Subject: Folding selfie quadcopter for our travel shops

Hello,

We run travel shops, and our customers want group photos without handing their phone to a stranger. We'd like you to design a small folding camera quadcopter with caged rotors, flown from a phone over 2.4 GHz Wi-Fi. We expect to sell 20,000 a year.

It lives in the front pocket of a day bag, so folded it must fit within 240 x 170 x 55 mm. Ready to fly, it must weigh less than 500 g. It should open and close by hand, without tools, and fly for 15 minutes on a charge.

People will launch it from the hand and catch it again. A flat hand or a cheek laid against it from any side must not meet a blade. Bags are rough, too: a 20 N push at the outer edge of any folding section, against either end of its travel, must do no damage.

The camera needs at least 10 megapixels and a view that can be set from level to at least 60 degrees down, and held there while the craft pitches. Pictures go on a microSD card. The craft must hold its place by itself, indoors and outdoors, in dry weather from 0 to 40 °C.

The battery has to come out without tools and charge from an ordinary micro-USB phone charger, so that we can sell spares.

We can pay €90 ex works. The maker is a consumer-electronics firm used to plastic and sheet-metal goods. Its tooling budget for this product is €300,000, and final assembly is by hand at benches.

Please send us a proposal with your reasons, and say plainly where it falls short.

Kind regards,
Marta
Product buying

**Design reasoning**

**What the bag and the clock allow**

I design for 445 g, or 4.4 N in hover: 435 g of pieces and about 10 g of leads. The structure must bear double that thrust, in climbs and gusts. The other load is the 20 N push.

The bag sets the rotor size. A cage adds about 8.5 mm to the propeller's diameter, and the body adds 43 mm to the folded height.

| Propeller | Folded height | Ideal hover power |
|---|---|---|
| 3 inch | 127 mm | 44 W |
| 4 inch | 153 mm | 33 W |
| 5 inch | 178 mm, over 170 | 26 W |

Four inch it is.

**Which way the rotors fold**

| Layout | Result |
|---|---|
| Two wings of two rotors, folding down | 215 x 153 x 50 mm; thrust presses them onto their stops |
| The same, folding up | Thrust of 4.4 N x 63 mm = 0.28 N m per wing works against the latch |
| Wings swinging flat under the body | 23.5 + 23.5 + 40 = 87 mm thick, over 55 |
| Four rotors hinged singly | Four fold lines to hold true instead of two |

I choose two wings folding down from a slim spine. Each fold axis lies 13.6 mm from the middle and 12.1 mm above the ground. Folded, the wing floors hang 3 mm apart and the grilles end 25 mm from the middle.

Both wings are the same assembly, turned about, so one cage mould and one grille mould serve both.

**Energy for 15 minutes**

Two 3.8 V, 2,900 mAh cells hold 22 Wh, which allows 88 W for 15 minutes. I estimate 12.7 mN m a rotor at 13,400 rpm, or 17.8 W at each shaft and 71 W in all. Motors, controllers and electronics would therefore have to work at 81% together, with nothing left in reserve. I count on 74%, which draws 96 W.

The 1806 motors are rated at 20 mN m, with 36 at the peak. At 2,500 rpm/V and 7.6 V they turn at 19,000 rpm unloaded. They drive the propellers directly, on two 2 x 5 mm ball bearings each.

**A metal path from motor to hinge**

The cage is ABS, which is too soft to hold the motors true. A 1.5 mm aluminium plate in its floor ties both motors to both hinges. A 20 N push at the rim gives 1,280 N mm at the plate's 12.9 mm neck: 1,280 / 4.8 mm³ = 270 MPa. That rules out 5052-H32, at about 195 MPa, but suits 7075-T6, at about 500. Carbon laminate would be lighter, but a stamped plate suits the price. Shoulder screws clamp the plate directly, so no preload passes through the ABS.

**Hinges that click and stop**

Each wing has two blocks clamped round 3 mm steel pins. A sprung cam drops into grooves in each block. At 36 N, with 50° flanks and 3.6 mm radius, two cams give 0.31 N m before friction. The wing's weight asks for 0.06. The teeth aim 5° past each stop, so the wing rests without play.

Folded, the block meets the belly's edge while a lug on its cap meets ribs under the deck. These lie about 11 mm apart. With the detent, a 20 N push puts about 125 N on each.

Level, the cap meets the top of its notch in the shell, only about 5 mm from the axis. The same push gives about 270 N a hinge. This is the price of a slim knuckle.

The motor wires pass through the blocks under the pins, then make a free loop that takes the folding.

**Camera in the nose**

One axis, pitch, is steadied; more would cost motors and room. A 5 g camera that is 5 mm off balance needs 0.25 mN m, and the 10.5 mm direct-drive motor is rated at 1. A small ball bearing carries the other side. The fork hangs from the flight board, and both share four rubber grommets.

**A battery that lifts out**

The pack forms the middle of the spine's top. Two side catches release it and two 5 N springs lift it. Its USB opening is in its rear end, so it charges outside the craft. The cells have 1.5 mm of room to swell.

**Pieces and processes**

| Pieces | Material | Process, and what it asks |
|---|---|---|
| Shell, belly, cages, grilles, catches, camera halves | ABS, painted | Moulded; 1.2 mm typical walls. The cage leans inward, so its windows need no slides |
| Battery case, floor | PC-ABS V0 | Moulded and welded together; resists flame |
| Hinge bases, caps; propellers | PA6-GF30 | Moulded; stiffness and strength |
| Detent cams | Acetal | Moulded; slides dry |
| Nose light, button | PC | Moulded clear |
| Frame plates | 7075-T6 | Stamped, anodised; flat |
| Gimbal fork, heat spreader, catch plate | 5052-H32 | Stamped |
| Hinge pins | 23MnB4 | Cold headed, grooved, hardened |
| Wire covers | PVC | Extruded; constant section |
| Springs | Spring steel | Coiled |
| Circuit boards | FR4 | Etched and reflowed |
| Cell tape, insulator, cushions; thermal pad; flow window | PET, PC, foam; silicone; PC | Die-cut; flat |

One hinge base and one cap fit all four corners, because both their ends carry detent grooves.

Motors, cells, camera, satellite receiver, optical flow sensor, connectors and screws are bought.

**Boards and leads**

The power board lies under the battery, with the video board below it. The flight board is in the nose. The pack has its own board, with protection and charger. The video processor's heat goes through a pad to an aluminium plate on the vented belly. The satellite receiver and flow sensor sit in the tail. Their plugs have six and seven ways, so the 3.3 V flow lead cannot enter the 5 V header.

**Bench order and service**

1. Build each wing: plate, motors, hinges, wire covers, propellers, grille.
2. Fit the nose light to the shell. With the shell upside down, add the antenna, satellite receiver and catches. Push in the two eject springs from the bay side, then fit the power board, and the flight board with camera.
3. Lay in both wings and plug in the motors.
4. Add the video board, with the memory card already in its socket. Fit the flow sensor and heat plate to the belly, then close it with eight screws.
5. Build and weld the pack, then press it in.

A grille comes off with two screws and its clips, which gives access to the propellers.

**Check against the brief**

The model that follows doesn't yet have the changes asked for below. They all hold up its release, and they add to the 445 g.

| Target | Verdict |
|---|---|
| Folded 240 x 170 x 55 mm | Met: 215 x 153 x 50 as modelled; cells of 32 Wh, stacked 10 / 22 thicker than today's 14.8 mm, make the 153 about 160 |
| Under 500 g | Missed once the changes are in: 445 g as modelled leaves 55 g. Going from 22 to 32 Wh adds 10 / 22 of the cells' 104 g, or 47 g, and the taller spine and battery case add about 7 g. That leaves 1 g for the brackets, closer spokes, hub covers, spine-side guard and micro-USB socket, so weight must be saved elsewhere; where is still to be worked out. Weigh the first build with them in |
| 15 minutes | Missed on this sum, and to be tested: with a 10% reserve at 96 W it is 12.4, which falls short. At the full 500 g, hovering takes (500 / 445)^1.5 = 1.2 times the power, so the pack needs a taller case and cells of about 1.2 x 96 W x 0.25 h / 0.9 = 32 Wh, or more if the closed-up cage costs thrust |
| Opens by hand | Met by estimate: 0.5 to 0.9 N m with friction, or at most 8 N at the rim |
| Flat hand or cheek | To be tested with soft skin: the blade tips pass 4 mm behind the outside. Side windows that rose to the grille clips would be about 27 mm wide and 13 high beside them, and let a poking finger in. The cage's solid band therefore reaches down past the tips, to 8 mm above the ground, except toward the spine: there it stops at 15.4 mm and leaves a way in of about 7 mm under the belly's edge. The windows below it elsewhere are 5.4 mm high, and the notch under each clip is about 5.6 mm wide. Missed for a finger from above or below: it can enter between the spokes, which stand about 15 mm apart at the rim, or through the grille's 21.6 mm hole over each propeller hub. No opening in cage or grille may let a finger reach a blade, so closer spokes, hub covers and a guard toward the spine are still to be worked out; the cost of band and spokes in thrust is to be tested |
| 20 N push | Missed on present estimates: the belly's edge may yield from 10 N folded, and the level stop from about 4 N. Each hinge needs a metal bracket in the spine to carry its pin and both stops; its size, weight and cost are to be worked out |
| 10 MP; level to 60° down | Met: 12 MP, 75° |
| View held in pitch | Missed at level: the camera can't tilt up, so the view drops when the nose does; further down, to be tested. Roll is not steadied. The nose must be recut to let the camera tilt up as far as the craft noses down, an angle still to be worked out; check too that the 75 - 60 = 15° left at the lowest view is enough when the craft noses up |
| microSD; phone Wi-Fi | Card fits, and is changed with the wings folded, since open wings cover its slot; radio link to be tested |
| Holds its place; launch and catch by hand | To be tested |
| 0 to 40 °C | To be tested: motors and power board run hottest |
| Tool-free battery, micro-USB | Removal needs no tool, but folded wings, since open wings cover the catches: about 4 N on each frees the hooks. Whether the springs' 10 N also draws the seven-blade plug is to be tested. The case has its micro-USB opening, but the socket isn't in the model yet: it must be added to the pack board, and charging tested |
| €90; €300,000 tooling | Not costed: piece prices and mould costs are to be worked out before release; shared wing and hinge parts, stamped plates and one camera axis serve them |

The level stop worries me most. Estimates of first yield there run from about 4 to 13 N at the rim, while double thrust and detent together equal 0.59 N m / 118 mm = 5.0 N. On the first mouldings, with the brackets in, a wing's rim must take 20 N against the level stop and the folded one before release.

Blade tips pass 1.5 mm from the hinge blocks. Their 0.35 mm trailing edges are delicate and may not fill well. A moulding trial must settle that thickness before release, and a run at full speed the tip gap. The cells must be stacked one of each hand, or their tabs reverse, and nothing yet prevents a mix-up. The plus tabs must be made wider than the minus, with guides on the pack board to match. Both widths are still to be worked out: the narrow tab must carry 39 A at the peak, and the wide one must pass the 6.1 mm between the case's ribs.

design.py (build123d, millimetres) builds the pieces and their assembly, and ends with product, the parts list, where each made piece names the folder of its shop programs. Its other words: bodies: what moves as one, the first standing still; joins: how the copies of a body hold; joints: a tree, each at 0 in the pose drawn; after: joints that move first; holds_by: the pair that keeps a setting, or hand, or load; lifted: off the floor for this move; stops: copies that meet at the end of a range; followers: pushed along until they touch; springs: their two ends; cables: drawn only; order: each copy with the way it comes from, and how far; show: about six seconds of the product at work; comes_out: pulls right out; yearly: how many are made in a year; spec: the ratings, loads, sizes and flows of such a product; aside: pushed off its place meanwhile; drives: what moves each axis; tools: tool points with their payload; balances: it walks, flies, swims or balances. Part 1 of 3:

FILE: design.py
"""Folding caged selfie quadcopter. The nose points to -y; the craft's left wing lies at +x."""

import math
from functools import cache

from build123d import *


# Mouldings
WALL = 1.2
DRAFT = 1
RIB_DRAFT = 0.6
GAP = 0.2
PEG_D, PEG_HOLE = 1.9, 2
PLATE_CORNER = 1.5  # of stamped and die-cut pieces
SMALL_PILOT, SMALL_CLEAR, SMALL_BOSS = 1.35, 1.9, 3.8  # for 1.7 thread-forming screws
PILOT, CLEAR, BOSS, HEAD_ROOM = 1.6, 2.2, 4.4, 4.3  # for 2.0 and M2 screws
PILOT_DEPTH = 7.5

# Spine
SPINE_LENGTH, SPINE_R = 200, 19.6
SPINE_SPAN = SPINE_LENGTH - 2 * SPINE_R
BELLY_Z, RIM_Z, TOP_Z, CHAMFER = 7, 9.5, 47, 2.2
FLOOR_Z, CEILING_Z = BELLY_Z + WALL, TOP_Z - WALL
DECK_Z = 24.7
UNDER_DECK_Z = DECK_Z - WALL
BAY_Y, TONGUE_Y, TONGUE_X = (-53.2, 62.2), (-56.4, 65.4), 16.3
EAR_X, EAR_SLOT, EAR_T = 17.5, 1.75, 1.4  # the ears of the battery's tongues run in T-slots
SLIT_W, SLIT_Z, SLIT_Y = 1.6, 42.5, -93.8
STACK_X, STACK_Y = 13.6, 27.4  # belly screws that also clamp the video board
TOWER_X, TOWER_Y, TOWER_Z, TOWER_D = 12.4, 74.6, 30, 6.5  # belly screws in nose and tail
STACK_HEAD_Z = BELLY_Z + 1.9
STOP_PAD = 0.6  # the belly's floor is thicker where the folded wings bear on it
KEEL_X, KEEL_Y, KEEL_Z = 4.8, (30.8, 71), 11.4  # ribs that stiffen the belly between the hinges
VENT_COUNT, VENT_PITCH, VENT_SIZE = 9, 4.5, (16, 1.8)  # air comes in under the boards
END_VENT_COUNT, END_VENT_PITCH, END_VENT_SIZE, END_VENT_Y = 3, 3.2, (7.4, 1.8), 73  # and leaves fore and aft
LOCATOR_X, LOCATOR_Y, LOCATOR_D = 17.9, 21, 1.8  # ribs that place the video board

# Wings
ROTOR_X, ROTOR_Y = 76.5, 52.5
CAGE_R, BORE_R, WING_TOP_Z = 55, 52.7, 23
BAND_Z, SEAM_Z, BAND_IN_R = 15.4, 20.7, 53.7
GRID_Z, RING_R, RING_IN_R = 2.6, 52, 50.4
CAGE_OUTSIDE = [(RING_R, GRID_Z), (53.4, 5.6), (54.3, 8.6), (54.8, 12), (CAGE_R, SEAM_Z)]
CAGE_INSIDE = [(RING_IN_R, GRID_Z), (51.8, 5.6), (52.8, 8.6), (53.4, 12), (BAND_IN_R, SEAM_Z)]
SPOKES, SPOKE_W, HUB_R, HUB_IN_R = 20, 1.2, 12, 10.8
PITCH = 360 / SPOKES
STRUT_W, WINDOW_ROUND = (1.2, 1.9), 3  # at the floor and under the band
WINDOW_Z = 8  # the band reaches down to here, past the blade tips; only toward the hinges and under the clips is it open up to BAND_Z
SIDE_WINDOWS = [(2, 29.2), (30.8, 57)]
POST_X, POST_D, POST_Z, EYE_D = 42, 5, 18.6, 6.5
GUSSET_Y, RIB_ANGLE = 36, 63
GRILLE_R, GRILLE_Z, LIP_Z = 54.4, 20, 19.7
CLIP_ANGLES, CLIP_Y, CLIP_W = (-3 * PITCH, 0, 3 * PITCH), 22, 5  # narrow, so that the notches under them keep fingers out
CLIP_SLIT = 0.5
BARB, BARB_Z = 0.35, 16.9
WIRE_ANGLE, WIRE_RUN, WIRE_SPOKE_W, WIRE_SPOKE_T = 12, (13, 46.5), 5.6, 1  # widened floor spoke
WIRE_D, WIRE_PITCH, COVER_RUN = 1.6, 1.65, (17, 46.5)  # 22 AWG silicone wire

# Frame plate
PLATE_T, PLATE_SEAT_Z = 1.5, 1.8  # it lies in a recess of the cage's floor
PLATE_Z = PLATE_SEAT_Z + PLATE_T
PAD_R, BAR_W, WEB_R, STRIP_X, STRIP_Y = 11, 12, 47, (-53.1, -46.3), 53
PLATE_ROUND = 3
SHOULDER, SHOULDER_HEAD = (3, 1), (5, 0.7)  # M2 screws whose shoulder clamps the plate, and whose head only keeps the cage on
SHOULDER_LENGTHS, SHOULDER_HEAD_Z = {"Motor screw": 3, "Hinge bolt": 5}, PLATE_SEAT_Z - SHOULDER[1]

# Hinges, about their axis
HINGE_X, HINGE_Y, HINGE_Z = 13.6, 42.6, 12.1
HINGE_L, KNUCKLE_R, LEAF_X, FOLD = 20, 5.1, 10.7, 90
FOOT_X, FOOT_TOP = (6, 16.2), -5.3
HEEL_X, HEEL_H = ROTOR_X + STRIP_X[0] - HINGE_X, 1.2  # the heels of a wing's hinges bear on the plate's one straight edge, which lines them up
CAP_SCREW_X, BOLT_X, HINGE_SCREW_Y, CAP_SINK = 8, 13, 6.2, 1.5
CHANNEL_W, CHANNEL_Z, CHANNEL_END = 5.4, -3.3, 5.5  # way of the phase wires
LUG_XS, LUG_W, LUG_ZS, LUG_DRAFT = (-7.8, -3), CHANNEL_W + 2 * WALL, (2, 3.2), 3  # the cap's stop lug, with the heights of its tip's lower edge and of its face
STOP_RIBS, STOP_RIB_PITCH, STOP_RIB_T, STOP_RIB_X, STOP_RIB_ROUND = 3, 2.9, 1.1, 10.5, 2  # they lead the folded lug's push into the deck
LINTEL_X, LINTEL_Z = 17.6, HINGE_Z + KNUCKLE_R + GAP  # the shell's wall is thicker over each hinge notch
CLAMP_SLIT = 0.2  # the cap bears on the pin rather than on the base
NUT_AF, NUT_H = 4, 1.6  # ISO 4032 M2
KNUCKLE_Y, HINGE_END = (HINGE_Y - HINGE_L / 2, HINGE_Y + HINGE_L / 2), 2.2  # end faces of the knuckle, and the wall behind them
NOTCH_Y = (KNUCKLE_Y[0] - 0.3, KNUCKLE_Y[1] + 0.3)
NOTCH_ROUND, SOLE_CHAMFER = 1.5, 1.3  # the belly's notches have round corners beside the folded stop, which the hinge clears
PIN_D, PIN_L, PIN_HEAD = 3, 36, (5, 2)  # its head bears on the knuckle, and is the inner journal
E_CLIP, E_CLIP_PLAY, E_CLIP_AT = (2.3, 0.6), 0.05, 31.7  # groove and thickness of DIN 6799 2.3, and its place from under the head
SEAT_X, SEAT_YS, SEAT_LEAD = 9.8, ((30.5, 32.3), (65.35, 68.1)), 0.35  # the two ribs that carry a pin, and the lead-in of their seats
DETENT_DEPTH, DETENT_FLANK, DETENT_R = 1.2, 50, 3.6
DETENT_PAST, DETENT_RELIEF = 5, 1  # each tooth aims so many degrees past its stop, while the other lies idle in a wider groove
CAM_FLAT, CAM_ARM, CAM_T = 3.7, 7.5, 3
CAM_LIFT = round(DETENT_R * math.sin(math.radians(DETENT_PAST)) * math.tan(math.radians(DETENT_FLANK)), 2)
CAM_Y, SPRING_Y = KNUCKLE_Y[1] + CAM_LIFT, KNUCKLE_Y[0] + E_CLIP_AT
DETENT_SPRING = dict(wire=0.9, outer=6, active_coils=4.5, free_length=11.6, fitted_length=round(SPRING_Y - CAM_Y - CAM_T, 2))  # 36 N

# Motors (size 1806), from the face that they stand on
MOTOR_H, BELL_R, BELL_TOP_T, MOTOR_BASE_T, SHAFT_D, BELL_PILOT = 10.9, 11.5, 1.6, 1.8, 2, 3.6
STATOR_R, STATOR_Z, TEETH = 9, (2.6, 8.6), 12
MOTOR_HOLES = [(8, 0), (-8, 0), (0, 6), (0, -6)]  # M2 at 16 and 12, the pattern of this motor size
MOTOR_TURN = 45
MOTOR_BEARING, MOTOR_BEARING_ZS = (2, 5, 2.5), (1.1, 6.2)  # MR52ZZ

# Propellers, from the top of the bell
PROP_HUB_T, PROP_HUB_R, PROP_LOBE_W, PROP_SCREW_R = 1.6, 7.5, 12, 6
WAFER_HEAD, PROP_SCREW_L = (4, 0.8), 3  # M2
SKIRT_R = (11.9, 13.6)
TRAILING_EDGE, CAMBER, UNDER_BLADE_Z = 0.35, 0.05, -8.4
AEROFOIL = [(0.015, 0.4), (0.06, 0.72), (0.15, 0.93), (0.3, 1), (0.5, 0.93), (0.72, 0.78), (0.88, 0.6)]  # share of the chord from the nose, and of the thickness; full behind so that it fills
BLADE = [  # radius, chord, angle, height, thickness
    (9, 14.6, 25, -3, 1.9), (16, 14.8, 27, -2.5, 1.7), (24, 15.5, 25, -2.1, 1.5), (32, 15, 20, -1.8, 1.4),
    (40, 13, 17, -1.7, 1.3), (46, 10, 15, -1.7, 1.2), (50.7, 5, 13, -1.7, 1.1)]
ROTOR_TURNS = (95, 25, 10, 55)  # left front, left rear, right rear, right front

# Camera, about its pitch axis
CAMERA_Y, CAMERA_Z, TILT = -89, 15.2, 75
CAMERA_X, CAMERA_TOP, CAMERA_WALL, CAMERA_RIB_Y = 9.7, 7.1, 1.1, 4.5
CAMERA_R = CAMERA_Z - BELLY_Z
CUT_OUT_X, CUT_OUT_Z, CUT_OUT_Y = CAMERA_X + 0.5, CAMERA_Z + CAMERA_TOP + 0.5, CAMERA_Y + 7.5
LENS_D, BEZEL_D, LENS_Y, SENSOR_Y, SENSOR_W = 8.4, 10.4, -10.2, (1.8, 4.7), 10
FLEX_T, FLEX_ANGLE = 0.12, -20  # the flexible circuit leaves the housing below the level
GIMBAL_D, GIMBAL_X = 10.5, (6.3, 8.5, 10.8)  # rotor face, air gap, stator face
GIMBAL_HOLES, GIMBAL_CLEAR = [(0, 3), (0, -3)], 1.8
CLINCH_NUT = (3.6, 4.4, 1.7)  # hole, body and height
PIVOT_BEARING = (1.5, 4, 2)  # 681XZZ
FORK_T, FORK_W, FORK_BEND, FORK_SCREW_X, FORK_TIP, FORK_ROUND, FORK_PILOT = 1, 9, 1, 6, 5.5, 3.5, 3
PIVOT_REACH, PIVOT_FLOAT = CLINCH_NUT[2] + FORK_T + GIMBAL_X[2] - CAMERA_X, 0.4  # the motor alone locates the camera along its axis

# Battery
PACK_PUSH = 0.3  # it is pushed this far past its place, so that the catches fall in
PACK_Z, PACK_WALL, PACK_GAP = DECK_Z + PACK_PUSH, 1.3, 0.25
PACK_FLOOR_Z, REBATE = PACK_Z + WALL, 0.4
CELL, CELL_Y, TAPE, TAPE_T = (34, 98, 7.4), -2.1, (24, 80), 0.1
INSULATOR_T, CUSHION, CUSHION_PITCH = 0.5, (24, 12, 2), 60  # a sheet between cells and board; soft pads in the 1.5 that the cells may swell
FLOOR_RIB_X, FLOOR_RIB_END, FLOOR_RIB_YS, FLOOR_RIB_H = 15.3, 50.6, (5.6, -5.6, -20, -35, -50), 2.5
TAB_PITCH, COMB_Y = 7.5, (47.6, 51.9)  # ribs of the case stand between the cells' tabs
BUTTON, BUTTON_Y, BUTTON_TRAVEL = (9.6, 3.6), 56, 0.25
BUTTON_FLANGE, BUTTON_PLAY = 3.8, 0.4  # the button rests on the switch, and its flange stays clear of the case
SWITCH = (4.2, 2.8, 1.4, 1.9)  # tactile switch: length, width, height of body and of plunger
USB_OPENING = (8.2, 3.2)  # micro USB
HOOK_X, HOOK_W, HOOK_Z, HOOK_BARB = (13, 14.4), 8, (20.9, 22), 0.95
PAD_W, PAD_Z, PAD_RIBS, PAD_RIB_PITCH = 18.4, 19, 4, 1.3
CATCH_X, CATCH_Z, CATCH_TRAVEL, CATCH_EAR_Y = 9.6, (20.7, 23.45), 1.5, 11
CATCH_SPRING = dict(wire=0.35, outer=2.8, active_coils=12, free_length=13, fitted_length=CATCH_X - WALL / 2)  # 3.4 N, and 4 N as the hook comes free
EJECT_SPRING = dict(wire=0.45, outer=4.6, active_coils=5, free_length=9.8, fitted_length=5.4)  # 5 N under each end of the battery
EJECT_Y, EJECT_CUP, EJECT_Z = 50, 6, PACK_Z - EJECT_SPRING["fitted_length"]
CATCH_PLATE, CATCH_PLATE_Z, CATCH_SCREW_Y = (32, 21.6, 0.5), 20, 7.5
PLUG, PLUG_Y, BLADES, BLADE_PITCH, BLADE_FOOT, BLADE_H = (22, 4.6), 14.6, 7, 3, 1.2, 5  # battery connector

# Boards and modules
POWER_BOARD, POWER_Z, POWER_SCREW = (33.6, 60, 1.2), 16.4, (14, 14.2)
MOTOR_SOCKET, MOTOR_SOCKET_AT, MOTOR_PLUG_L = (8, 7, 4.4), (5.5, 28.5), 6
PHASE_PITCH, PHASE_PAD_Y = 2.5, 26.9
PHASE_PAD_XS = [MOTOR_SOCKET_AT[0] + k * PHASE_PITCH for k in (-1, 0, 1)]
VIDEO_BOARD, VIDEO_Z = (35.2, 60, 1), 10.7
FLIGHT_R, FLIGHT_NECK, FLIGHT_T, FLIGHT_Z = 16.3, (9.3, -77.6, -59), 1, 35
GROMMETS = [(12.3, -80.7), (-12.3, -80.7), (5.8, -62.4), (-5.8, -62.4)]
GROMMET_D, GROMMET_WAIST, GROMMET_LIP = 4.6, 3.2, 1.5
PACK_BOARD, PACK_BOARD_Y, PACK_PEGS = (28.6, 53.2, 0.8), 37.1, [(12, 20.5), (-11.5, 60.5)]
CELL_PAD_XS, CELL_PAD_Y = [(k - 1.5) * TAB_PITCH for k in range(4)], 51
SOC, SOC_AT, THERMAL_PAD_T = (10, 10, 0.9), (7, 0), 1.5  # the pad is squeezed to 1.1
SPREADER, SPREADER_PEGS = (32, 46, 0.5), [(11, 15), (-11, -15)]
CARD, CARD_RIDGE, CARD_Y = (15, 11, 0.75), (1.5, 0.25), 9  # microSD and its grip ridge
CARD_SOCKET, CARD_MOUTH_X, CARD_PROUD, CARD_LIFT = (16, 13.9, 1.7), -17, 1.6, 0.5  # push-push, throws the card out by 4
NAIL_NOTCH = (3.6, CARD[1] + 1.4)
GPS_Y, GPS_Z, GPS_SCREW_X = 84, 39.6, 12.6
FLOW_Y, FLOW_Z, FLOW_SCREW_X, FLOW_WINDOW = 85, 13.2, 8.3, (11, 0.5)
ANTENNA, ANTENNA_Y = (18, 10, 0.2), -73
HEADER_H, HEADER_D = 2.9, 4.3  # JST SH
POWER_HEADER_Y, VIDEO_HEADER_Y, TAIL_HEADER_X = -14, 26.3, 5.2
TAIL_PINS, FLOW_PINS = 6, 7  # the flow module's 3.3 V plug is too wide for the 5 V header beside its own
FLIGHT_HEADER_YS = (-68.4, -74.4, -80.4)
FLEX_SOCKET, COAX_AT = (12, 5.6, 2), (9, -19)
LAMP_Y = -94.6

SIDES = (1, -1)
CORNERS = [(sx, sy) for sx in SIDES for sy in SIDES]
ON_FLOOR = (Align.CENTER, Align.CENTER, Align.MIN)


# ---------------------------------------------------------------- features

def lean(height, draft=DRAFT):
    return height * math.tan(math.radians(draft))


def polar(radius, angle):
    return radius * math.cos(math.radians(angle)), radius * math.sin(math.radians(angle))


def across(width, middle=0):
    return middle - width / 2, middle + width / 2


def slab(xs, ys, zs, draft=0, mode=Mode.ADD):
    """A block of that size at the first z, which narrows toward the second by its draft."""
    sections = []
    for z, inset in zip(zs, (0, lean(abs(zs[1] - zs[0]), draft))):
        with BuildSketch(Plane.XY.offset(z), mode=Mode.PRIVATE) as section:
            with Locations((sum(xs) / 2, sum(ys) / 2)):
                Rectangle(abs(xs[1] - xs[0]) - 2 * inset, abs(ys[1] - ys[0]) - 2 * inset)
        sections.append(section.sketch.face())
    loft(sections, ruled=True, mode=mode)


def boss(places, diameter, zs, draft=0, mode=Mode.ADD):
    """Round bosses or holes of that diameter at the first z, which narrow toward the second by their draft."""
    height = abs(zs[1] - zs[0])
    radii = [diameter / 2, diameter / 2 - lean(height, draft)][:: 1 if zs[1] > zs[0] else -1]
    with Locations(*[(x, y, min(zs)) for x, y in places]):
        if draft:
            Cone(*radii, height, align=ON_FLOOR, mode=mode)
        else:
            Cylinder(diameter / 2, height, align=ON_FLOOR, mode=mode)


def screw_boss(places, tip_z, root_z, diameter=SMALL_BOSS, pilot=SMALL_PILOT):
    """Bosses for thread-forming screws, cored to the wall that they stand on or as deep as a core pin bears."""
    way, depth = math.copysign(1, root_z - tip_z), min(abs(root_z - tip_z), PILOT_DEPTH)
    boss(places, diameter, (tip_z, root_z + 0.3 * way), -RIB_DRAFT)
    boss(places, pilot + lean(depth, RIB_DRAFT), (tip_z, tip_z + depth * way), RIB_DRAFT, Mode.SUBTRACT)
    boss(places, pilot + 0.6, (tip_z, tip_z + 0.3 * way), 45, Mode.SUBTRACT)


def oval(profile, span):
    """A body with half-round ends: the (r, z) profile runs round two centres, span apart along y."""
    with BuildPart() as body:
        for side in SIDES:
            centre = (0, side * span / 2, 0)
            with BuildSketch(Plane(centre, x_dir=(side, 0, 0), z_dir=(0, -side, 0)), mode=Mode.PRIVATE) as section:
                Polygon(*profile, align=None)
            face = Plane(centre, x_dir=(side, 0, 0), z_dir=(0, -side, 0)) * section.sketch_local
            extrude(face, amount=span, dir=(0, -side, 0))
            revolve(face, Axis(centre, (0, 0, 1)), 180)
    return body.part


def turned(profile):
    """A body of revolution about z from its (r, z) profile."""
    with BuildPart() as body:
        with BuildSketch(Plane.XZ):
            Polygon(*profile, align=None)
        revolve(axis=Axis.Z)
    return body.part


def corners(x, y):
    return [(sx * x, sy * y) for sx, sy in CORNERS]


# ---------------------------------------------------------------- spine

def side_x(z):
    """Half the spine's width at that height."""
    return SPINE_R - lean(z - RIM_Z)


@cache
def spine_body(inset=0.0, bottom=None):
    """The spine's outer body, or what lies inset inside it; with bottom, it runs straight down to there."""
    edge = inset * math.tan(math.radians(22.5))
    shoulder = TOP_Z - CHAMFER
    top = [(side_x(shoulder - edge) - inset, shoulder - edge), (side_x(shoulder) - CHAMFER - edge, TOP_Z - inset), (0, TOP_Z - inset)]
    if bottom is None:
        low = [(0, BELLY_Z + inset), (SPINE_R - CHAMFER - edge, BELLY_Z + inset), (SPINE_R - inset, RIM_Z + edge)]
    else:
        low = [(0, bottom), (side_x(bottom) - inset, bottom)]
    return oval(low + top, SPINE_SPAN)


@cache
def bay_body(grow=0.0):
    """The battery bay with its end walls, grown into the shell."""
    with BuildPart() as bay:
        slab(across(60), (TONGUE_Y[0] - grow, TONGUE_Y[1] + grow), (DECK_Z - grow, TOP_Z + 5), -RIB_DRAFT)
    return bay.part


def cut_rim_notches(mode=Mode.SUBTRACT):
    """Openings that run out at the shell's rim: camera, hinges and card slot."""
    nose = -SPINE_LENGTH / 2
    slab(across(2 * CUT_OUT_X), (nose - 3, CAMERA_Y - 3), (CUT_OUT_Z, RIM_Z - 1), -RIB_DRAFT, mode)
    for sx, sy in CORNERS:
        slab((sx * (SPINE_R - 3), sx * (SPINE_R + 3)), [sy * y for y in NOTCH_Y], (HINGE_Z + KNUCKLE_R, RIM_Z - 1), -RIB_DRAFT, mode)
    slab((-SPINE_R - 3, -SPINE_R + 3), across(NAIL_NOTCH[1], CARD_Y), (VIDEO_Z + GAP, RIM_Z - 1), -RIB_DRAFT, mode)


def cut_top_openings(mode=Mode.SUBTRACT):
    """Openings that face up: the light slit and the notches of the battery catches."""
    slab(across(SLIT_W), (-SPINE_LENGTH / 2 - 2, SLIT_Y), (SLIT_Z, TOP_Z + 1), -RIB_DRAFT, mode)
    for side in SIDES:
        inner = side_x(DECK_Z) - WALL - CATCH_TRAVEL - GAP
        slab((side * inner, side * (SPINE_R + 3)), across(PAD_W + 2 * GAP), (PAD_Z - GAP, DECK_Z + 1), -RIB_DRAFT, mode)


def cut_pin_seats():
    """Half of each seat lies in the shell and half in the belly; squares that stand on a corner chamfer their mouths."""
    journals = ((PIN_HEAD[0], (SEAT_YS[0][0] - GAP, KNUCKLE_Y[0] + GAP)), (PIN_D, (SPRING_Y, KNUCKLE_Y[0] + PIN_L + 2 * GAP)))
    with BuildPart(mode=Mode.PRIVATE) as seats:
        for sx, sy in CORNERS:
            for diameter, (start, end) in journals:
                radius = (diameter + GAP) / 2
                with BuildSketch(Plane.XZ.offset(-sy * (start + end) / 2)):
                    with Locations((sx * HINGE_X, HINGE_Z)):
                        Circle(radius)
                        with GridLocations(2 * (radius - SEAT_LEAD), 0, 2, 1):
                            RegularPolygon(2 * SEAT_LEAD, 4)
                extrude(amount=(end - start) / 2, both=True)
    add(seats.part, mode=Mode.SUBTRACT)


def ear_ys(start, width):
    """At each end of the bay, the stretch that begins so far inside that end."""
    return [(end - way * start, end - way * (start + width)) for end, way in zip(TONGUE_Y, (-1, 1))]


def stop_rib():
    """Its upright edge meets the lug of the folded hinge; above the lug's way it spreads under the deck."""
    face, low, knee, top = HINGE_X + LUG_ZS[1], LINTEL_Z, HINGE_Z - LUG_XS[0] + STOP_RIB_ROUND / 2, UNDER_DECK_Z + 0.3
    with BuildPart() as rib:
        with BuildSketch(Plane.XZ) as side:
            Polygon((face + lean(knee - low, RIB_DRAFT), low), (SPINE_R, low), (SPINE_R, top), (STOP_RIB_X, top), (STOP_RIB_X, UNDER_DECK_Z - 2 * GAP), (face, knee), align=None)
            fillet(side.vertices().group_by(Axis.Y)[1], STOP_RIB_ROUND)
        extrude(amount=WALL, both=True)
        slab((0, SPINE_R), across(STOP_RIB_T), (low, top), -RIB_DRAFT, Mode.INTERSECT)
    return rib.part


def make_spine_shell():
    with BuildPart() as shell:
        add(spine_body(0, RIM_Z))
        add(spine_body(WALL, RIM_Z - 1) - bay_body(WALL), mode=Mode.SUBTRACT)
        slab(across(2 * SPINE_R), BAY_Y, (DECK_Z, TOP_Z + 1), -RIB_DRAFT, Mode.SUBTRACT)
        slab(across(2 * TONGUE_X), TONGUE_Y, (DECK_Z, TOP_Z + 1), -RIB_DRAFT, Mode.SUBTRACT)
        for ys in ear_ys(0, EAR_SLOT):
            slab(across(2 * EAR_X), ys, (DECK_Z, TOP_Z + 1), -RIB_DRAFT, Mode.SUBTRACT)
        in_deck, in_top = UNDER_DECK_Z + 0.3, CEILING_Z + 0.3
        with BuildPart(mode=Mode.PRIVATE) as ribs:  # upper pin seats and guides of the detent cams
            for sx, sy in CORNERS:
                xs = (sx * SEAT_X, sx * SPINE_R)
                slab(xs, (sy * (SEAT_YS[0][1] - 1.5), sy * (SEAT_YS[0][1] - GAP)), (HINGE_Z, in_deck), -RIB_DRAFT)
                slab(across(WALL, sx * STACK_X), (sy * (STACK_Y + BOSS / 2 - 0.5), sy * (SEAT_YS[0][1] - 1)), (HINGE_Z + PIN_HEAD[0] / 2 + 1, in_deck), -RIB_DRAFT)
                slab(xs, (sy * SEAT_YS[1][0], sy * (SEAT_YS[1][0] + 1.1)), (HINGE_Z, in_deck if sy > 0 else in_top), -RIB_DRAFT)
                slab((sx * (HINGE_X + CAM_FLAT + GAP), sx * SPINE_R), (sy * (CAM_Y + 1), sy * (CAM_Y + CAM_T + 1)), (HINGE_Z, in_deck), -RIB_DRAFT)
                slab((sx * LINTEL_X, sx * SPINE_R), (sy * (SEAT_YS[0][1] - 1), sy * (CAM_Y + CAM_T)), (LINTEL_Z, in_deck), -RIB_DRAFT)
            with PolarLocations(0, 2), GridLocations(0, 2 * HINGE_Y, 1, 2), GridLocations(0, STOP_RIB_PITCH, 1, STOP_RIBS):
                add(stop_rib())
        add(ribs.part & spine_body(WALL / 2, RIM_Z))
        cut_pin_seats()
        boss(corners(LOCATOR_X, LOCATOR_Y), LOCATOR_D, (VIDEO_Z + 0.05, in_deck), -RIB_DRAFT)
        cups = [(0, side * EJECT_Y) for side in SIDES]  # each eject spring's closed end is pushed over a peg, which keeps it when the battery is out
        boss(cups, EJECT_CUP + 2, (EJECT_Z - WALL, in_deck), -RIB_DRAFT)
        boss(cups, EJECT_CUP, (EJECT_Z, DECK_Z), -RIB_DRAFT, Mode.SUBTRACT)
        boss(cups, EJECT_SPRING["outer"] - 2 * EJECT_SPRING["wire"] + 0.15, (EJECT_Z, EJECT_Z + 1))
        boss(cups, EJECT_SPRING["outer"] - 2 * EJECT_SPRING["wire"] + 0.15, (EJECT_Z + 1, EJECT_Z + 1.6), 30)
        under = (CATCH_PLATE_Z + CATCH_PLATE[2], in_deck)
        for sx, sy in CORNERS:  # guides of the catches and of their springs
            slab((sx * (CATCH_X - 1.5), sx * (side_x(DECK_Z) - 2 * WALL - CATCH_TRAVEL - 0.05)), (sy * (PAD_W / 2 + GAP), sy * (PAD_W / 2 + GAP + WALL)), under, -RIB_DRAFT)
        for side in SIDES:
            slab(across(2 * (CATCH_X - CATCH_TRAVEL - 0.5)), (side * 1.65, side * (1.65 + WALL)), under, -RIB_DRAFT)
        slab(across(WALL), across(4), under)
        screw_boss([(0, side * CATCH_SCREW_Y) for side in SIDES], under[0], UNDER_DECK_Z)
        boss([(0, side * CATCH_SCREW_Y) for side in SIDES], SMALL_PILOT, (UNDER_DECK_Z, DECK_Z), mode=Mode.SUBTRACT)
        screw_boss(corners(STACK_X, STACK_Y), VIDEO_Z + VIDEO_BOARD[2], UNDER_DECK_Z, BOSS, PILOT)
        screw_boss(corners(TOWER_X, TOWER_Y), TOWER_Z, CEILING_Z, BOSS, PILOT)
        screw_boss(corners(*POWER_SCREW), POWER_Z + POWER_BOARD[2], UNDER_DECK_Z)
        screw_boss(GROMMETS, FLIGHT_Z + FLIGHT_T + GROMMET_LIP, CEILING_Z)
        screw_boss([(side * GPS_SCREW_X, GPS_Y) for side in SIDES], GPS_Z + 1, CEILING_Z)
        through_deck = (UNDER_DECK_Z, DECK_Z)
        slab(across(PLUG[0] + 1), across(PLUG[1] + 1, PLUG_Y), through_deck, mode=Mode.SUBTRACT)
        for side in SIDES:  # ways of the battery's hooks
            slab((side * (HOOK_X[0] - HOOK_BARB - GAP), side * (HOOK_X[1] + GAP)), across(HOOK_W + 0.6), through_deck, mode=Mode.SUBTRACT)
        cut_rim_notches()
        cut_top_openings()
    return shell.part


def cut_belly_notches(mode=Mode.SUBTRACT):
    heights = (BELLY_Z - 1, RIM_Z + 2)
    slab(across(2 * CUT_OUT_X), (-SPINE_LENGTH / 2 - 3, CUT_OUT_Y), heights, mode=mode)
    slab((-SPINE_R - 3, -SPINE_R + NAIL_NOTCH[0]), across(NAIL_NOTCH[1], CARD_Y), heights, mode=mode)  # the card and its ridge pass, and a nail pushes it
    with BuildSketch(Plane.XY.offset(heights[0]), mode=Mode.PRIVATE) as notches:
        with Locations(*corners(HINGE_X - KNUCKLE_R + SPINE_R / 2, HINGE_Y)):
            RectangleRounded(SPINE_R, NOTCH_Y[1] - NOTCH_Y[0], NOTCH_ROUND)
    extrude(notches.sketch, amount=heights[1] - heights[0], mode=mode)


def cut_belly_counterbores(mode=Mode.SUBTRACT, grow=0.0):
    boss(corners(STACK_X, STACK_Y), HEAD_ROOM + grow, (STACK_HEAD_Z + grow, BELLY_Z - 1), -RIB_DRAFT, mode)
    boss(corners(TOWER_X, TOWER_Y), HEAD_ROOM + grow, (TOWER_Z - WALL + grow, BELLY_Z - 1), -RIB_DRAFT, mode)


def make_belly():
    inside = SPINE_R - WALL - 0.1
    with BuildPart() as belly:
        outside = [(0, BELLY_Z), (SPINE_R - CHAMFER, BELLY_Z), (SPINE_R, RIM_Z), (inside, RIM_Z)]
        lip = [(inside - 0.05, RIM_Z + 0.7), (inside - 0.25, RIM_Z + 1), (inside - 1, RIM_Z + 1), (inside - 1.05, FLOOR_Z + 0.4), (inside - 1.45, FLOOR_Z), (0, FLOOR_Z)]
        add(oval(outside + lip, SPINE_SPAN))
        in_floor = FLOOR_Z - 0.3
        for sx, sy in CORNERS:  # the lip gives way to the detents; lower pin seats
            detent = (sy * NOTCH_Y[1], sy * (SEAT_YS[1][0] - 0.05))
            slab((sx * SEAT_X, sx * (inside - 0.3)), detent, (FLOOR_Z + 0.8, RIM_Z + 2), mode=Mode.SUBTRACT)
            slab((sx * SEAT_X, sx * SPINE_R), detent, (RIM_Z, RIM_Z + 2), mode=Mode.SUBTRACT)
            slab(across(WALL, sx * KEEL_X), [sy * y for y in KEEL_Y], (KEEL_Z, in_floor), -RIB_DRAFT)
            for ys in SEAT_YS:
                slab((sx * SEAT_X, sx * (inside - 0.5)), [sy * y for y in ys], (HINGE_Z, in_floor), -RIB_DRAFT)
                slab((sx * KEEL_X, sx * (SEAT_X + 0.5)), across(1.6, sy * sum(ys) / 2), (KEEL_Z, in_floor), -RIB_DRAFT)
            for x in (HINGE_X - 3.1, HINGE_X + 3.1):  # webs that take each seat's load straight to its screw
                slab(across(WALL, sx * x), (sy * STACK_Y, sy * (SEAT_YS[0][0] + 0.5)), (VIDEO_Z - 0.1, in_floor), -RIB_DRAFT)
            slab(across(2 * 3.1, sx * HINGE_X), (sy * (STACK_Y + 2.5), sy * (SEAT_YS[0][0] + 0.5)), (VIDEO_Z - 0.1, in_floor))
            for x, top in ((SEAT_X + 1, HINGE_Z), (HINGE_X, VIDEO_Z - 0.4)):
                slab(across(WALL, sx * x), (sy * (SEAT_YS[1][1] - 0.5), sy * TOWER_Y), (top, in_floor), -RIB_DRAFT)
        for sy in SIDES:
            slab(across(2 * (HINGE_X - KNUCKLE_R)), (sy * SEAT_YS[0][0], sy * NOTCH_Y[1]), (in_floor, FLOOR_Z + STOP_PAD), RIB_DRAFT)
            slab(across(2 * (HINGE_X - CAM_ARM - GAP)), (sy * HINGE_Y, sy * SEAT_YS[1][1]), (in_floor, FLOOR_Z + STOP_PAD), RIB_DRAFT)
        cut_pin_seats()
        slab((-SPINE_R, -inside + 2), across(NAIL_NOTCH[1], CARD_Y), (RIM_Z, RIM_Z + 2), mode=Mode.SUBTRACT)
        boss(corners(STACK_X, STACK_Y), HEAD_ROOM + 2, (VIDEO_Z, FLOOR_Z - 0.3), -RIB_DRAFT)
        boss(corners(TOWER_X, TOWER_Y), TOWER_D, (TOWER_Z, FLOOR_Z - 0.3), -RIB_DRAFT)
        cut_belly_counterbores()
        boss(corners(STACK_X, STACK_Y), CLEAR, (STACK_HEAD_Z, VIDEO_Z), mode=Mode.SUBTRACT)
        boss(corners(TOWER_X, TOWER_Y), CLEAR, (TOWER_Z - WALL, TOWER_Z), mode=Mode.SUBTRACT)
        boss(SPREADER_PEGS, PEG_D, (FLOOR_Z, FLOOR_Z + 1), 3)
        screw_boss([(side * FLOW_SCREW_X, FLOW_Y) for side in SIDES], FLOW_Z, FLOOR_Z)
        with BuildSketch(Plane.XY.offset(FLOOR_Z)):  # seat of the flow window
            with Locations((0, FLOW_Y)):
                Circle(FLOW_WINDOW[0] / 2 + 1.1)
                Circle(FLOW_WINDOW[0] / 2 + 0.1, mode=Mode.SUBTRACT)
        extrude(amount=FLOW_WINDOW[1])
        with BuildSketch(Plane.XY.offset(BELLY_Z)):
            with GridLocations(0, VENT_PITCH, 1, VENT_COUNT):
                SlotOverall(*VENT_SIZE)
            with GridLocations(0, 2 * END_VENT_Y, 1, 2), GridLocations(0, END_VENT_PITCH, 1, END_VENT_COUNT):
                SlotOverall(*END_VENT_SIZE)
            with Locations((0, FLOW_Y)):
                Circle(FLOW_WINDOW[0] / 2 - 2)
        extrude(amount=WALL, mode=Mode.SUBTRACT)
        cut_belly_notches()
    return belly.part


def make_nose_light():
    """A blade of clear plastic that leads the flight board's lamp to the slit; it lies flat, with the spine's y and z as x and y."""
    front, shoulder = -SPINE_SPAN / 2, TOP_Z - CHAMFER
    foot = FLIGHT_Z + FLIGHT_T + 1.3
    with BuildPart() as light:
        with BuildSketch():
            Polygon((front - side_x(SLIT_Z), SLIT_Z), (front - side_x(SLIT_Z) + WALL + 0.3, SLIT_Z), (LAMP_Y - 1.2, foot), (SLIT_Y - 0.05, foot), (SLIT_Y - 0.05, TOP_Z),
                    (front - side_x(shoulder) + CHAMFER, TOP_Z), (front - side_x(shoulder), shoulder), align=None)
        extrude(amount=SLIT_W / 2 - 0.02, both=True)
    return light.part


# ---------------------------------------------------------------- battery

def pack_ends():
    return (TONGUE_Y[0] + PACK_GAP, TONGUE_Y[1] - PACK_GAP), (BAY_Y[0] + PACK_GAP, BAY_Y[1] - PACK_GAP)


@cache
def pack_body(inset=0.0, bottom=PACK_Z):
    """The battery's outer body, or what lies inset inside it: flush with the spine, with a guide tongue at each end."""
    tongue, cheeks = pack_ends()
    with BuildPart() as pack:
        slab(across(2 * SPINE_R + 2), (cheeks[0] + inset, cheeks[1] - inset), (bottom, TOP_Z + 1), RIB_DRAFT)
        slab(across(2 * (TONGUE_X - PACK_GAP - inset)), (tongue[0] + inset, tongue[1] - inset), (bottom, TOP_Z + 1), RIB_DRAFT)
        add(spine_body(inset, RIM_Z), mode=Mode.INTERSECT)
    return pack.part


def pack_floor_plan(inset):
    tongue, cheeks = pack_ends()
    with BuildSketch(Plane.XY.offset(PACK_Z), mode=Mode.PRIVATE) as plan:
        for ys, half in ((tongue, TONGUE_X - PACK_GAP), (cheeks, side_x(PACK_Z))):
            with Locations((0, sum(ys) / 2)):
                Rectangle(2 * (half - inset), ys[1] - ys[0] - 2 * inset)
    return Pos(Z=PACK_Z) * plan.sketch_local


def cut_usb_opening(mode=Mode.SUBTRACT):
    top = PACK_FLOOR_Z + PACK_BOARD[2] + USB_OPENING[1] - 0.2
    slab(across(USB_OPENING[0]), across(6, TONGUE_Y[1]), (top, PACK_Z - 1), -RIB_DRAFT, mode)


def make_battery_case():
    with BuildPart() as case:
        for ys in ear_ys(PACK_GAP, EAR_T):
            slab(across(2 * (EAR_X - GAP)), ys, (PACK_Z, TOP_Z + 1), RIB_DRAFT)
        add(spine_body(0, RIM_Z), mode=Mode.INTERSECT)
        add(pack_body())
        add(pack_body(PACK_WALL, PACK_Z - 0.5), mode=Mode.SUBTRACT)
        for k in (-1, 0, 1):
            slab(across(1, k * TAB_PITCH), COMB_Y, (PACK_FLOOR_Z + PACK_BOARD[2] + 0.4, TOP_Z - PACK_WALL + 0.3), -RIB_DRAFT)
        extrude(pack_floor_plan(PACK_WALL - REBATE), amount=WALL, mode=Mode.SUBTRACT)
        with BuildSketch(Plane.XY.offset(TOP_Z)):
            with Locations((0, BUTTON_Y)):
                SlotOverall(BUTTON[0] + GAP, BUTTON[1] + GAP)
        extrude(amount=-PACK_WALL, mode=Mode.SUBTRACT)
        cut_usb_opening()
    return case.part


def cut_hook_windows(mode=Mode.SUBTRACT):
    for side in SIDES:
        slab((side * (HOOK_X[0] - HOOK_BARB - 0.3), side * HOOK_X[0]), across(HOOK_W + 0.4), (HOOK_Z[1], PACK_FLOOR_Z + 1), -RIB_DRAFT, mode)


def make_battery_floor():
    (inner, outer), (tip, shoulder) = HOOK_X, HOOK_Z
    with BuildPart() as hook:  # with a lead-in under its barb
        with BuildSketch(Plane.XZ):
            Polygon((inner - HOOK_BARB, PACK_Z), (inner - HOOK_BARB, shoulder - 0.15), (inner - 0.15, tip), (outer - 0.3, tip), (outer - 0.1, tip + 0.6), (outer, PACK_Z), align=None)
        extrude(amount=HOOK_W, both=True)
        slab((0, SPINE_R), across(HOOK_W), (PACK_Z, tip), RIB_DRAFT, Mode.INTERSECT)
    with BuildPart() as floor:
        extrude(pack_floor_plan(PACK_WALL - REBATE + 0.05), amount=WALL)
        with PolarLocations(0, 2):
            add(hook.part)
        cut_hook_windows()
        slab(across(PLUG[0] + 2 * GAP), across(PLUG[1] + 2 * GAP, PLUG_Y), (PACK_Z, PACK_FLOOR_Z), mode=Mode.SUBTRACT)
        rib_heights = (PACK_FLOOR_Z + FLOOR_RIB_H, PACK_FLOOR_Z - 0.3)
        for side in SIDES:  # ribs that carry the cells clear of the board and spread the hooks' pull
            slab(across(1, side * FLOOR_RIB_X), across(2 * FLOOR_RIB_END), rib_heights, -RIB_DRAFT)
        for y in FLOOR_RIB_YS:
            slab(across(2 * FLOOR_RIB_X), across(1, y), rib_heights, -RIB_DRAFT)
        boss(PACK_PEGS, PEG_D, (PACK_FLOOR_Z, PACK_FLOOR_Z + 1.5), 2)
    return floor.part


def make_power_button():
    """Clear, so that the pack's lamp shines through it; z = 0 is the top of its flange."""
    stem = TOP_Z - PACK_WALL - BUTTON_PLAY - (PACK_FLOOR_Z + PACK_BOARD[2] + SWITCH[3])
    lip_y = SWITCH[1] / 2 + 0.3
    with BuildPart() as button:
        with BuildSketch():
            SlotOverall(*BUTTON)
        extrude(amount=BUTTON_PLAY + PACK_WALL + 0.1)
        chamfer(button.edges().group_by(Axis.Z)[-1], 0.3)
        with BuildSketch():
            SlotOverall(*[size + BUTTON_FLANGE for size in BUTTON])
        extrude(amount=-1.1)
        slab(across(5), across(WALL), (-stem, -1), -RIB_DRAFT)
        slab(across(WALL), across(2 * (lip_y + 1)), (-stem - 1.3, -1), -RIB_DRAFT)  # its lips straddle the switch
        slab(across(3), across(2 * lip_y), (-stem, -stem - 2), -8, Mode.SUBTRACT)
    return button.part


def make_battery_catch():
    low, high = CATCH_Z
    face, top = side_x(DECK_Z), DECK_Z - 0.05
    back = face - WALL
    with BuildPart() as catch:
        slab((CATCH_X, back), across(PAD_W), CATCH_Z)
        slab((back - WALL, back), across(2 * CATCH_EAR_Y), CATCH_Z)  # ears that stop it inside the wall
        slab((back, face - 0.15), across(PAD_W), (PAD_Z, top))
        with BuildSketch(Plane.XZ):
            with Locations((face - 0.15, (PAD_Z + top) / 2)):
                with GridLocations(0, PAD_RIB_PITCH, 1, PAD_RIBS):
                    Circle(0.4)
        extrude(amount=PAD_W / 2, both=True)
        with BuildSketch(Plane.XZ):  # window for the hook, with the lip that holds it
            lip, root = HOOK_X[0] - 0.15, HOOK_X[0] - HOOK_BARB - 0.25
            far = HOOK_X[1] + CATCH_TRAVEL + 0.3
            Polygon((root, low), (far, low), (far, high), (lip - 0.4, high), (lip, high - 0.6), (lip, HOOK_Z[1]), (root, HOOK_Z[1]), align=None)
        extrude(amount=HOOK_W / 2 + 0.4, both=True, mode=Mode.SUBTRACT)
        for side in SIDES:
            slab((CATCH_X + WALL, back - WALL), (side * (HOOK_W / 2 + 0.4 + WALL), side * (PAD_W / 2 - WALL)), CATCH_Z, mode=Mode.SUBTRACT)
        with BuildSketch(Plane.YZ.offset(CATCH_X)):  # peg of the spring
            with Locations((0, (low + high) / 2)):
                Circle(CATCH_SPRING["outer"] / 2 - CATCH_SPRING["wire"] - 0.1)
        extrude(amount=-1.5)
    return catch.part


def make_catch_plate():
    with BuildPart() as plate:
        with BuildSketch():
            RectangleRounded(*CATCH_PLATE[:2], PLATE_CORNER)
            with GridLocations(0, 2 * CATCH_SCREW_Y, 1, 2):
                Circle(SMALL_CLEAR / 2, mode=Mode.SUBTRACT)
        extrude(amount=CATCH_PLATE[2])
    return plate.part


def make_cell():
    with BuildPart() as cell:
        Box(*CELL, align=ON_FLOOR)
        fillet(cell.edges().filter_by(Axis.Y), 2)
    return cell.part


def die_cut(width, length, thickness):
    with BuildPart() as sheet:
        with BuildSketch():
            RectangleRounded(width, length, PLATE_CORNER)
        extrude(amount=thickness)
    return sheet.part


def make_cell_tape():
    return die_cut(*TAPE, TAPE_T)


def make_cell_insulator():
    return die_cut(*CELL[:2], INSULATOR_T)


def make_cell_cushion():
    return die_cut(*CUSHION)


# ---------------------------------------------------------------- wings

def rotor_places(z=0.0):
    """Each rotor's centre, with x across the wing and y toward that rotor's end."""
    return [Location((0, side * ROTOR_Y, z), (0, 0, 90 - 90 * side)) for side in SIDES]


def motor_holes():
    holes = [Vector(at).rotate(Axis.Z, MOTOR_TURN) for at in MOTOR_HOLES]
    return [(hole.X, side * ROTOR_Y + hole.Y) for side in SIDES for hole in holes]


def hinge_bolts():
    return [(HINGE_X + BOLT_X - ROTOR_X, sy * HINGE_Y + side * HINGE_SCREW_Y) for sy in SIDES for side in SIDES]


def gusset_ribs(rim, ring):
    """The ribs of the two fields between the rings, as pairs of end points."""
    toward = math.degrees(math.atan2(-ROTOR_Y, POST_X))
    near, far = polar(ring, toward), polar(ring, RIB_ANGLE - 100)
    ribs = [((-rim, 0), (rim, 0))]
    for sx, sy in CORNERS:
        ribs.append(((sx * POST_X, 0), (sx * near[0], sy * (ROTOR_Y + near[1]))))
        ribs.append(((sx * rim, 0), (sx * far[0], sy * (ROTOR_Y + far[1]))))
    return ribs


def wing_frame(outer, inner, ring):
    """An oval rim round two rings, which leave a field open on each side between them."""
    with BuildSketch(mode=Mode.PRIVATE) as fields:
        Rectangle(2 * inner, 2 * GUSSET_Y)
        Rectangle(2 * math.sqrt(ring ** 2 - (ROTOR_Y - SPOKE_W / 2 - 1.1) ** 2), 2 * GUSSET_Y, mode=Mode.SUBTRACT)
        with GridLocations(0, 2 * ROTOR_Y, 1, 2):
            Circle(ring, mode=Mode.SUBTRACT)
    with BuildSketch(mode=Mode.PRIVATE) as bores:
        with GridLocations(0, 2 * ROTOR_Y, 1, 2):
            Circle(inner)
        Rectangle(2 * inner, 1.5, mode=Mode.SUBTRACT)
    with BuildSketch(mode=Mode.PRIVATE) as frame:
        SlotCenterToCenter(2 * ROTOR_Y, 2 * outer, rotation=90)
        add([*fields.sketch.faces(), *bores.sketch.faces()], mode=Mode.SUBTRACT)
    return frame.sketch

def bar(start, end, heights, widest):
    """A spoke or rib from start to end: rounded on top, or underneath if its top is widest, and leaning in from its widest line."""
    start, end, half = Vector(start), Vector(end), SPOKE_W / 2
    way = (end - start).normalized()
    with BuildPart() as spoke:
        with BuildSketch(Plane(start, x_dir=Vector(0, 0, 1).cross(way), z_dir=way)) as section:
            low, high = heights
            under = [(half - 0.08, low)] if widest > low else []
            over = [(half - 0.08, high)] if widest < high else []
            right = under + [(half, widest)] + over
            Polygon(*right, *[(-x, z) for x, z in reversed(right)], align=None)
            fillet(section.vertices().group_by(Axis.Y)[-1 if over else 0], 0.4)
        extrude(amount=(end - start).length)
    return spoke.part


def spoke_ends(outer):
    """Hub and rim end of every spoke of a wing."""
    for side in SIDES:
        for k in range(SPOKES):
            angle = (k + 0.5) * PITCH
            reach = min(outer, ROTOR_Y / max(-side * math.sin(math.radians(angle)), 0.01) - 0.1)
            yield [Vector(*polar(r, angle)) + Vector(0, side * ROTOR_Y) for r in (HUB_IN_R + 0.5, reach)]


def window_section(plane, left, right, top=WINDOW_Z):
    """A window of the cage wall between two struts: wider at the floor, with round corners under the band."""
    flare = (STRUT_W[1] - STRUT_W[0]) / 2
    with BuildSketch(mode=Mode.PRIVATE) as window:
        Polygon((left - flare, GRID_Z - 1), (right + flare, GRID_Z - 1), (right, top), (left, top), align=None)
        fillet(window.vertices().group_by(Axis.Y)[-1], WINDOW_ROUND)
    return plane * window.sketch


def clip_places():
    """The grille's clips, each with x pointing out of the wing."""
    ends = [Pos(0, side * ROTOR_Y) * Rot(Z=side * 90 + angle) for side in SIDES for angle in CLIP_ANGLES]
    return ends + [Pos(0, sy * CLIP_Y) * Rot(Z=90 - 90 * sx) for sx, sy in CORNERS]


def wire_spoke_places():
    return [Pos(0, side * ROTOR_Y) * Rot(Z=180 + side * WIRE_ANGLE) for side in SIDES]


def cut_hinge_notches(mode=Mode.SUBTRACT):
    for side in SIDES:
        slab((-CAGE_R - 2, -RING_R + 1), [side * y for y in NOTCH_Y], (HINGE_Z + KNUCKLE_R + GAP, BAND_Z - 4), -RIB_DRAFT, mode)


def plate_recess():
    with BuildPart() as recess:
        with BuildSketch(Plane.XY.offset(PLATE_SEAT_Z)):
            add(frame_plan())
            offset(amount=GAP / 2)
        extrude(amount=PLATE_T)
    return recess.part


def make_cage():
    with BuildPart() as wall:
        add(oval(CAGE_OUTSIDE + CAGE_INSIDE[::-1], 2 * ROTOR_Y))
        with BuildPart(mode=Mode.PRIVATE) as window:
            loft([window_section(Plane.YZ.offset(r), *across(2 * lean(r, PITCH / 2) - STRUT_W[1])) for r in (RING_IN_R - 3, CAGE_R + 1)], ruled=True)
        with Locations(*[place * Rot(Z=k * PITCH) for place in rotor_places() for k in range(1, SPOKES // 2)]):
            add(window.part, mode=Mode.SUBTRACT)
        for left, right in SIDE_WINDOWS:
            for ys in ((left, right), (-right, -left)):
                extrude(window_section(Plane.YZ.offset(RING_IN_R - 3), *ys), amount=9, mode=Mode.SUBTRACT)
        extrude(window_section(Plane.YZ.offset(-CAGE_R - 1), *across(2 * SIDE_WINDOWS[-1][1]), BAND_Z), amount=9, mode=Mode.SUBTRACT)  # open toward the hinges
        cut_hinge_notches()
        with BuildPart(mode=Mode.PRIVATE) as notch:  # way for the core that forms a clip's pocket
            slab((BORE_R - 3, CAGE_R + 2), across(CLIP_W + 0.6), (BAND_Z, WINDOW_Z - 1), -DRAFT)
        with Locations(*clip_places()):
            add(notch.part, mode=Mode.SUBTRACT)
        with Locations(*clip_places()):  # pockets for the grille's barbs
            with Locations((BAND_IN_R - 0.5, 0, BAND_Z - 1)):
                Box(2 * (BARB + 0.5), CLIP_W + 0.6, BARB_Z + 0.05 - BAND_Z + 1, align=ON_FLOOR, mode=Mode.SUBTRACT)
    with BuildPart() as cage:
        extrude(wing_frame(RING_R, RING_IN_R, RING_R - 0.2), amount=GRID_Z)
        ring_middle = (RING_R + RING_IN_R) / 2
        bars = [ends for ends in spoke_ends(ring_middle) if not (ends[1].X < -RING_IN_R + 1 and abs(ends[1].Y) < ROTOR_Y)]
        bars += [[(place * Pos(r, 0)).position for r in (HUB_IN_R + 0.5, ring_middle)] for place in wire_spoke_places()]
        add([bar(*ends, (0, GRID_Z), GRID_Z) for ends in bars + gusset_ribs(ring_middle, ring_middle)])
        hubs = [(0, side * ROTOR_Y) for side in SIDES]
        boss(hubs, 2 * HUB_R, (0, GRID_Z))
        boss(hubs, 2 * HUB_IN_R, (0, SHOULDER_HEAD_Z), mode=Mode.SUBTRACT)
        boss(hubs, 6, (0, GRID_Z), mode=Mode.SUBTRACT)
        boss(hinge_bolts(), SHOULDER_HEAD[0] + 2.3, (0, PLATE_SEAT_Z))
        boss(hinge_bolts(), SHOULDER_HEAD[0] + 0.3, (0, SHOULDER_HEAD_Z), mode=Mode.SUBTRACT)
        boss(motor_holes() + hinge_bolts(), SHOULDER[0] + GAP, (0, GRID_Z), mode=Mode.SUBTRACT)
        add(plate_recess(), mode=Mode.SUBTRACT)
        with BuildSketch(Plane.XY.offset(PLATE_Z)):
            with Locations(*wire_spoke_places()):
                with Locations((sum(WIRE_RUN) / 2, 0)):
                    Rectangle(WIRE_RUN[1] - WIRE_RUN[0], WIRE_SPOKE_W)
                with Locations((COVER_RUN[0] - WALL / 2 - 0.1, 0)):  # the wire cover lies between this stop and the plate
                    Rectangle(WALL, WIRE_SPOKE_W + 1.2)
        extrude(amount=-WIRE_SPOKE_T)
        add(wall.part)
        posts = [(side * POST_X, 0) for side in SIDES]
        boss(posts, POST_D + 0.6, (0, PLATE_SEAT_Z))
        boss(posts[:1], POST_D + 0.6, (0, GRID_Z))
        boss(posts, POST_D, (PLATE_SEAT_Z, POST_Z), RIB_DRAFT)
        with BuildPart(mode=Mode.PRIVATE) as web:  # ties the outer post to the wall
            slab((POST_X + 1, CAGE_R), across(SPOKE_W), (GRID_Z, POST_Z), RIB_DRAFT)
            add(oval([(0, GRID_Z), *[(r + 0.6, z) for r, z in CAGE_INSIDE], (0, SEAM_Z)], 2 * ROTOR_Y), mode=Mode.INTERSECT)
        add(web.part)
        boss(posts, SMALL_PILOT + lean(PILOT_DEPTH, RIB_DRAFT), (POST_Z, POST_Z - PILOT_DEPTH), RIB_DRAFT, Mode.SUBTRACT)
        boss(posts, POST_D - 2.2, (0, POST_Z - PILOT_DEPTH - WALL), RIB_DRAFT, Mode.SUBTRACT)
    return cage.part


def make_grille():
    with BuildPart() as clip:
        with BuildSketch(Plane.XZ):
            face = BAND_IN_R - 0.2
            Polygon((BORE_R - 0.3, SEAM_Z), (BORE_R - 0.2, BAND_Z + 0.1), (face - 0.1, BAND_Z + 0.1), (face + BARB + 0.05, BARB_Z - 0.3), (face + BARB + 0.05, BARB_Z), (face, BARB_Z), (face, SEAM_Z), align=None)
        extrude(amount=CLIP_W, both=True)
        slab((0, CAGE_R), across(CLIP_W - 0.1), (SEAM_Z, BAND_Z), DRAFT, Mode.INTERSECT)
    with BuildPart() as grille:
        extrude(Pos(Z=SEAM_Z) * wing_frame(GRILLE_R, BORE_R, GRILLE_R - 0.2), amount=WING_TOP_Z - SEAM_Z)
        fillet(grille.faces().sort_by(Axis.Z)[-1].outer_wire().edges(), 0.9)
        extrude(Pos(Z=LIP_Z) * wing_frame(BAND_IN_R - 0.1, BORE_R, BAND_IN_R - 0.15), amount=SEAM_Z - LIP_Z)
        rim = BORE_R + 0.5
        add([bar(*ends, (GRILLE_Z, WING_TOP_Z - 0.05), SEAM_Z) for ends in [*spoke_ends(rim), *gusset_ribs(rim, rim)]])
        with BuildPart(mode=Mode.PRIVATE) as hub:
            with BuildSketch(Plane.XZ) as section:
                Polygon((HUB_IN_R, GRILLE_Z), (HUB_R, GRILLE_Z), (HUB_R, WING_TOP_Z + 0.5), (HUB_IN_R, WING_TOP_Z + 0.5), align=None)
                fillet(section.vertices().group_by(Axis.Y)[-1], 0.5)
            revolve(axis=Axis.Z)
        with Locations(*rotor_places()):
            add(hub.part)
        eyes = [(side * POST_X, 0) for side in SIDES]
        boss(eyes, EYE_D, (SEAM_Z, WING_TOP_Z))
        boss(eyes, EYE_D, (SEAM_Z, POST_Z))
        boss(eyes, 3.6, (WING_TOP_Z, SEAM_Z + 0.5), mode=Mode.SUBTRACT)
        boss(eyes, SMALL_CLEAR, (POST_Z, WING_TOP_Z), mode=Mode.SUBTRACT)
        with Locations(*clip_places()):
            add(clip.part)
        add(clip_slits(), mode=Mode.SUBTRACT)
    return grille.part


def clip_slits():
    """Slits in the seam above the clips, for prying the grille off."""
    with BuildPart() as slits:
        for place in clip_places():
            at = (place * Pos(GRILLE_R, 0)).position
            xs, ys = (across(4, at.X), across(CLIP_W, at.Y)) if abs(at.Y) < ROTOR_Y else (across(CLIP_W, at.X), across(9, at.Y))
            slab(xs, ys, (SEAM_Z, SEAM_Z + CLIP_SLIT))
        add(oval([(0, 0), (BAND_IN_R - 0.1, 0), (BAND_IN_R - 0.1, WING_TOP_Z), (0, WING_TOP_Z)], 2 * ROTOR_Y), mode=Mode.SUBTRACT)
    return slits.part


def frame_plan():
    """A bar from motor to motor, and a web that spreads from it to the two hinges."""
    with BuildSketch(mode=Mode.PRIVATE) as plan:
        with Locations((STRIP_X[0] / 2, 0)):
            Rectangle(-STRIP_X[0], 2 * STRIP_Y)
        with GridLocations(0, 2 * ROTOR_Y, 1, 2):
            Circle(WEB_R, mode=Mode.SUBTRACT)
        Rectangle(BAR_W, 2 * ROTOR_Y)
        with GridLocations(0, 2 * ROTOR_Y, 1, 2):
            Circle(PAD_R)
        fillet([v for v in plan.vertices() if abs(v.X) <= BAR_W / 2 + 0.01 and abs(v.Y) < ROTOR_Y], PLATE_ROUND)
        fillet([v for v in plan.vertices() if v.X < STRIP_X[1]], 1.5)
    return plan.sketch


def frame_holes():
    """Places and diameters."""
    return [(motor_holes() + hinge_bolts(), CLEAR), ([(-POST_X, 0), *[(0, side * ROTOR_Y) for side in SIDES]], POST_D + GAP)]


def make_frame_plate():
    with BuildPart() as plate:
        extrude(frame_plan(), amount=PLATE_T)
        for places, diameter in frame_holes():
            boss(places, diameter, (0, PLATE_T), mode=Mode.SUBTRACT)
    return plate.part


def wire_cover_section():
    """A channel that clips over the widened spoke; y = 0 is the spoke's top."""
    inner, wall, roof, under = WIRE_SPOKE_W / 2 + 0.05, 0.8, WIRE_D + 0.3, -WIRE_SPOKE_T
    right = [(inner - 0.35, roof), (inner - 0.35, 0), (inner, 0), (inner, under - 0.05), (inner - 0.55, under - 0.05), (inner - 0.55, under - 0.3), (inner + 0.2, under - 1.2), (inner + wall, under - 1.2),
             (inner + wall, roof + 0.3), (inner + 0.3, roof + wall)]
    return right + [(-x, y) for x, y in reversed(right)]


def make_wire_cover():
    with BuildPart() as cover:
        with BuildSketch(Plane.YZ):
            Polygon(*wire_cover_section(), align=None)
        extrude(amount=COVER_RUN[1] - COVER_RUN[0])
    return cover.part


# ---------------------------------------------------------------- hinges

def detent_ridge(flat=0.0):
    """A vee ridge along y that stands on z = 0: a pair of the cam's teeth, or a groove that they drop into."""
    foot = flat / 2 + (DETENT_DEPTH + 0.5) / math.tan(math.radians(DETENT_FLANK))
    crest = [(flat / 2, DETENT_DEPTH), (-flat / 2, DETENT_DEPTH)] if flat else [(0, DETENT_DEPTH)]
    with BuildPart() as ridge:
        with BuildSketch(Plane.XZ):
            Polygon((-foot, -0.5), (foot, -0.5), *crest, align=None)
        extrude(amount=KNUCKLE_R + 1, both=True)
    return ridge.part


def cut_hinge_features(way):
    """What base (way = -1) and cap (1) share: draft on the ends, pin seat, cored pockets and the detent's grooves."""
    slab((-KNUCKLE_R - 2, FOOT_X[1] + 2), across(HINGE_L), (0, way * 11), RIB_DRAFT, Mode.INTERSECT)
    Cylinder(PIN_D / 2, HINGE_L + 2, rotation=(90, 0, 0), mode=Mode.SUBTRACT)
    depth = KNUCKLE_R - WALL
    for side in SIDES:
        with BuildPart(mode=Mode.PRIVATE) as pocket:
            with BuildSketch(Plane.XZ):
                Circle(depth)
                Rectangle(CAP_SCREW_X - 2.8, 2 * depth, align=(Align.MIN, Align.CENTER))
            extrude(amount=HINGE_L / 2, both=True)
            slab((-KNUCKLE_R, CAP_SCREW_X - 2.9), (side * (CHANNEL_W / 2 + WALL), side * (HINGE_L / 2 - HINGE_END)), (0, way * KNUCKLE_R), RIB_DRAFT, Mode.INTERSECT)
        add(pocket.part, mode=Mode.SUBTRACT)
        with Locations(Location((0, side * HINGE_L / 2, 0), (side * 90, 0, 0))):
            add([detent_ridge(), Rot(Z=90) * detent_ridge(DETENT_RELIEF)], mode=Mode.SUBTRACT)
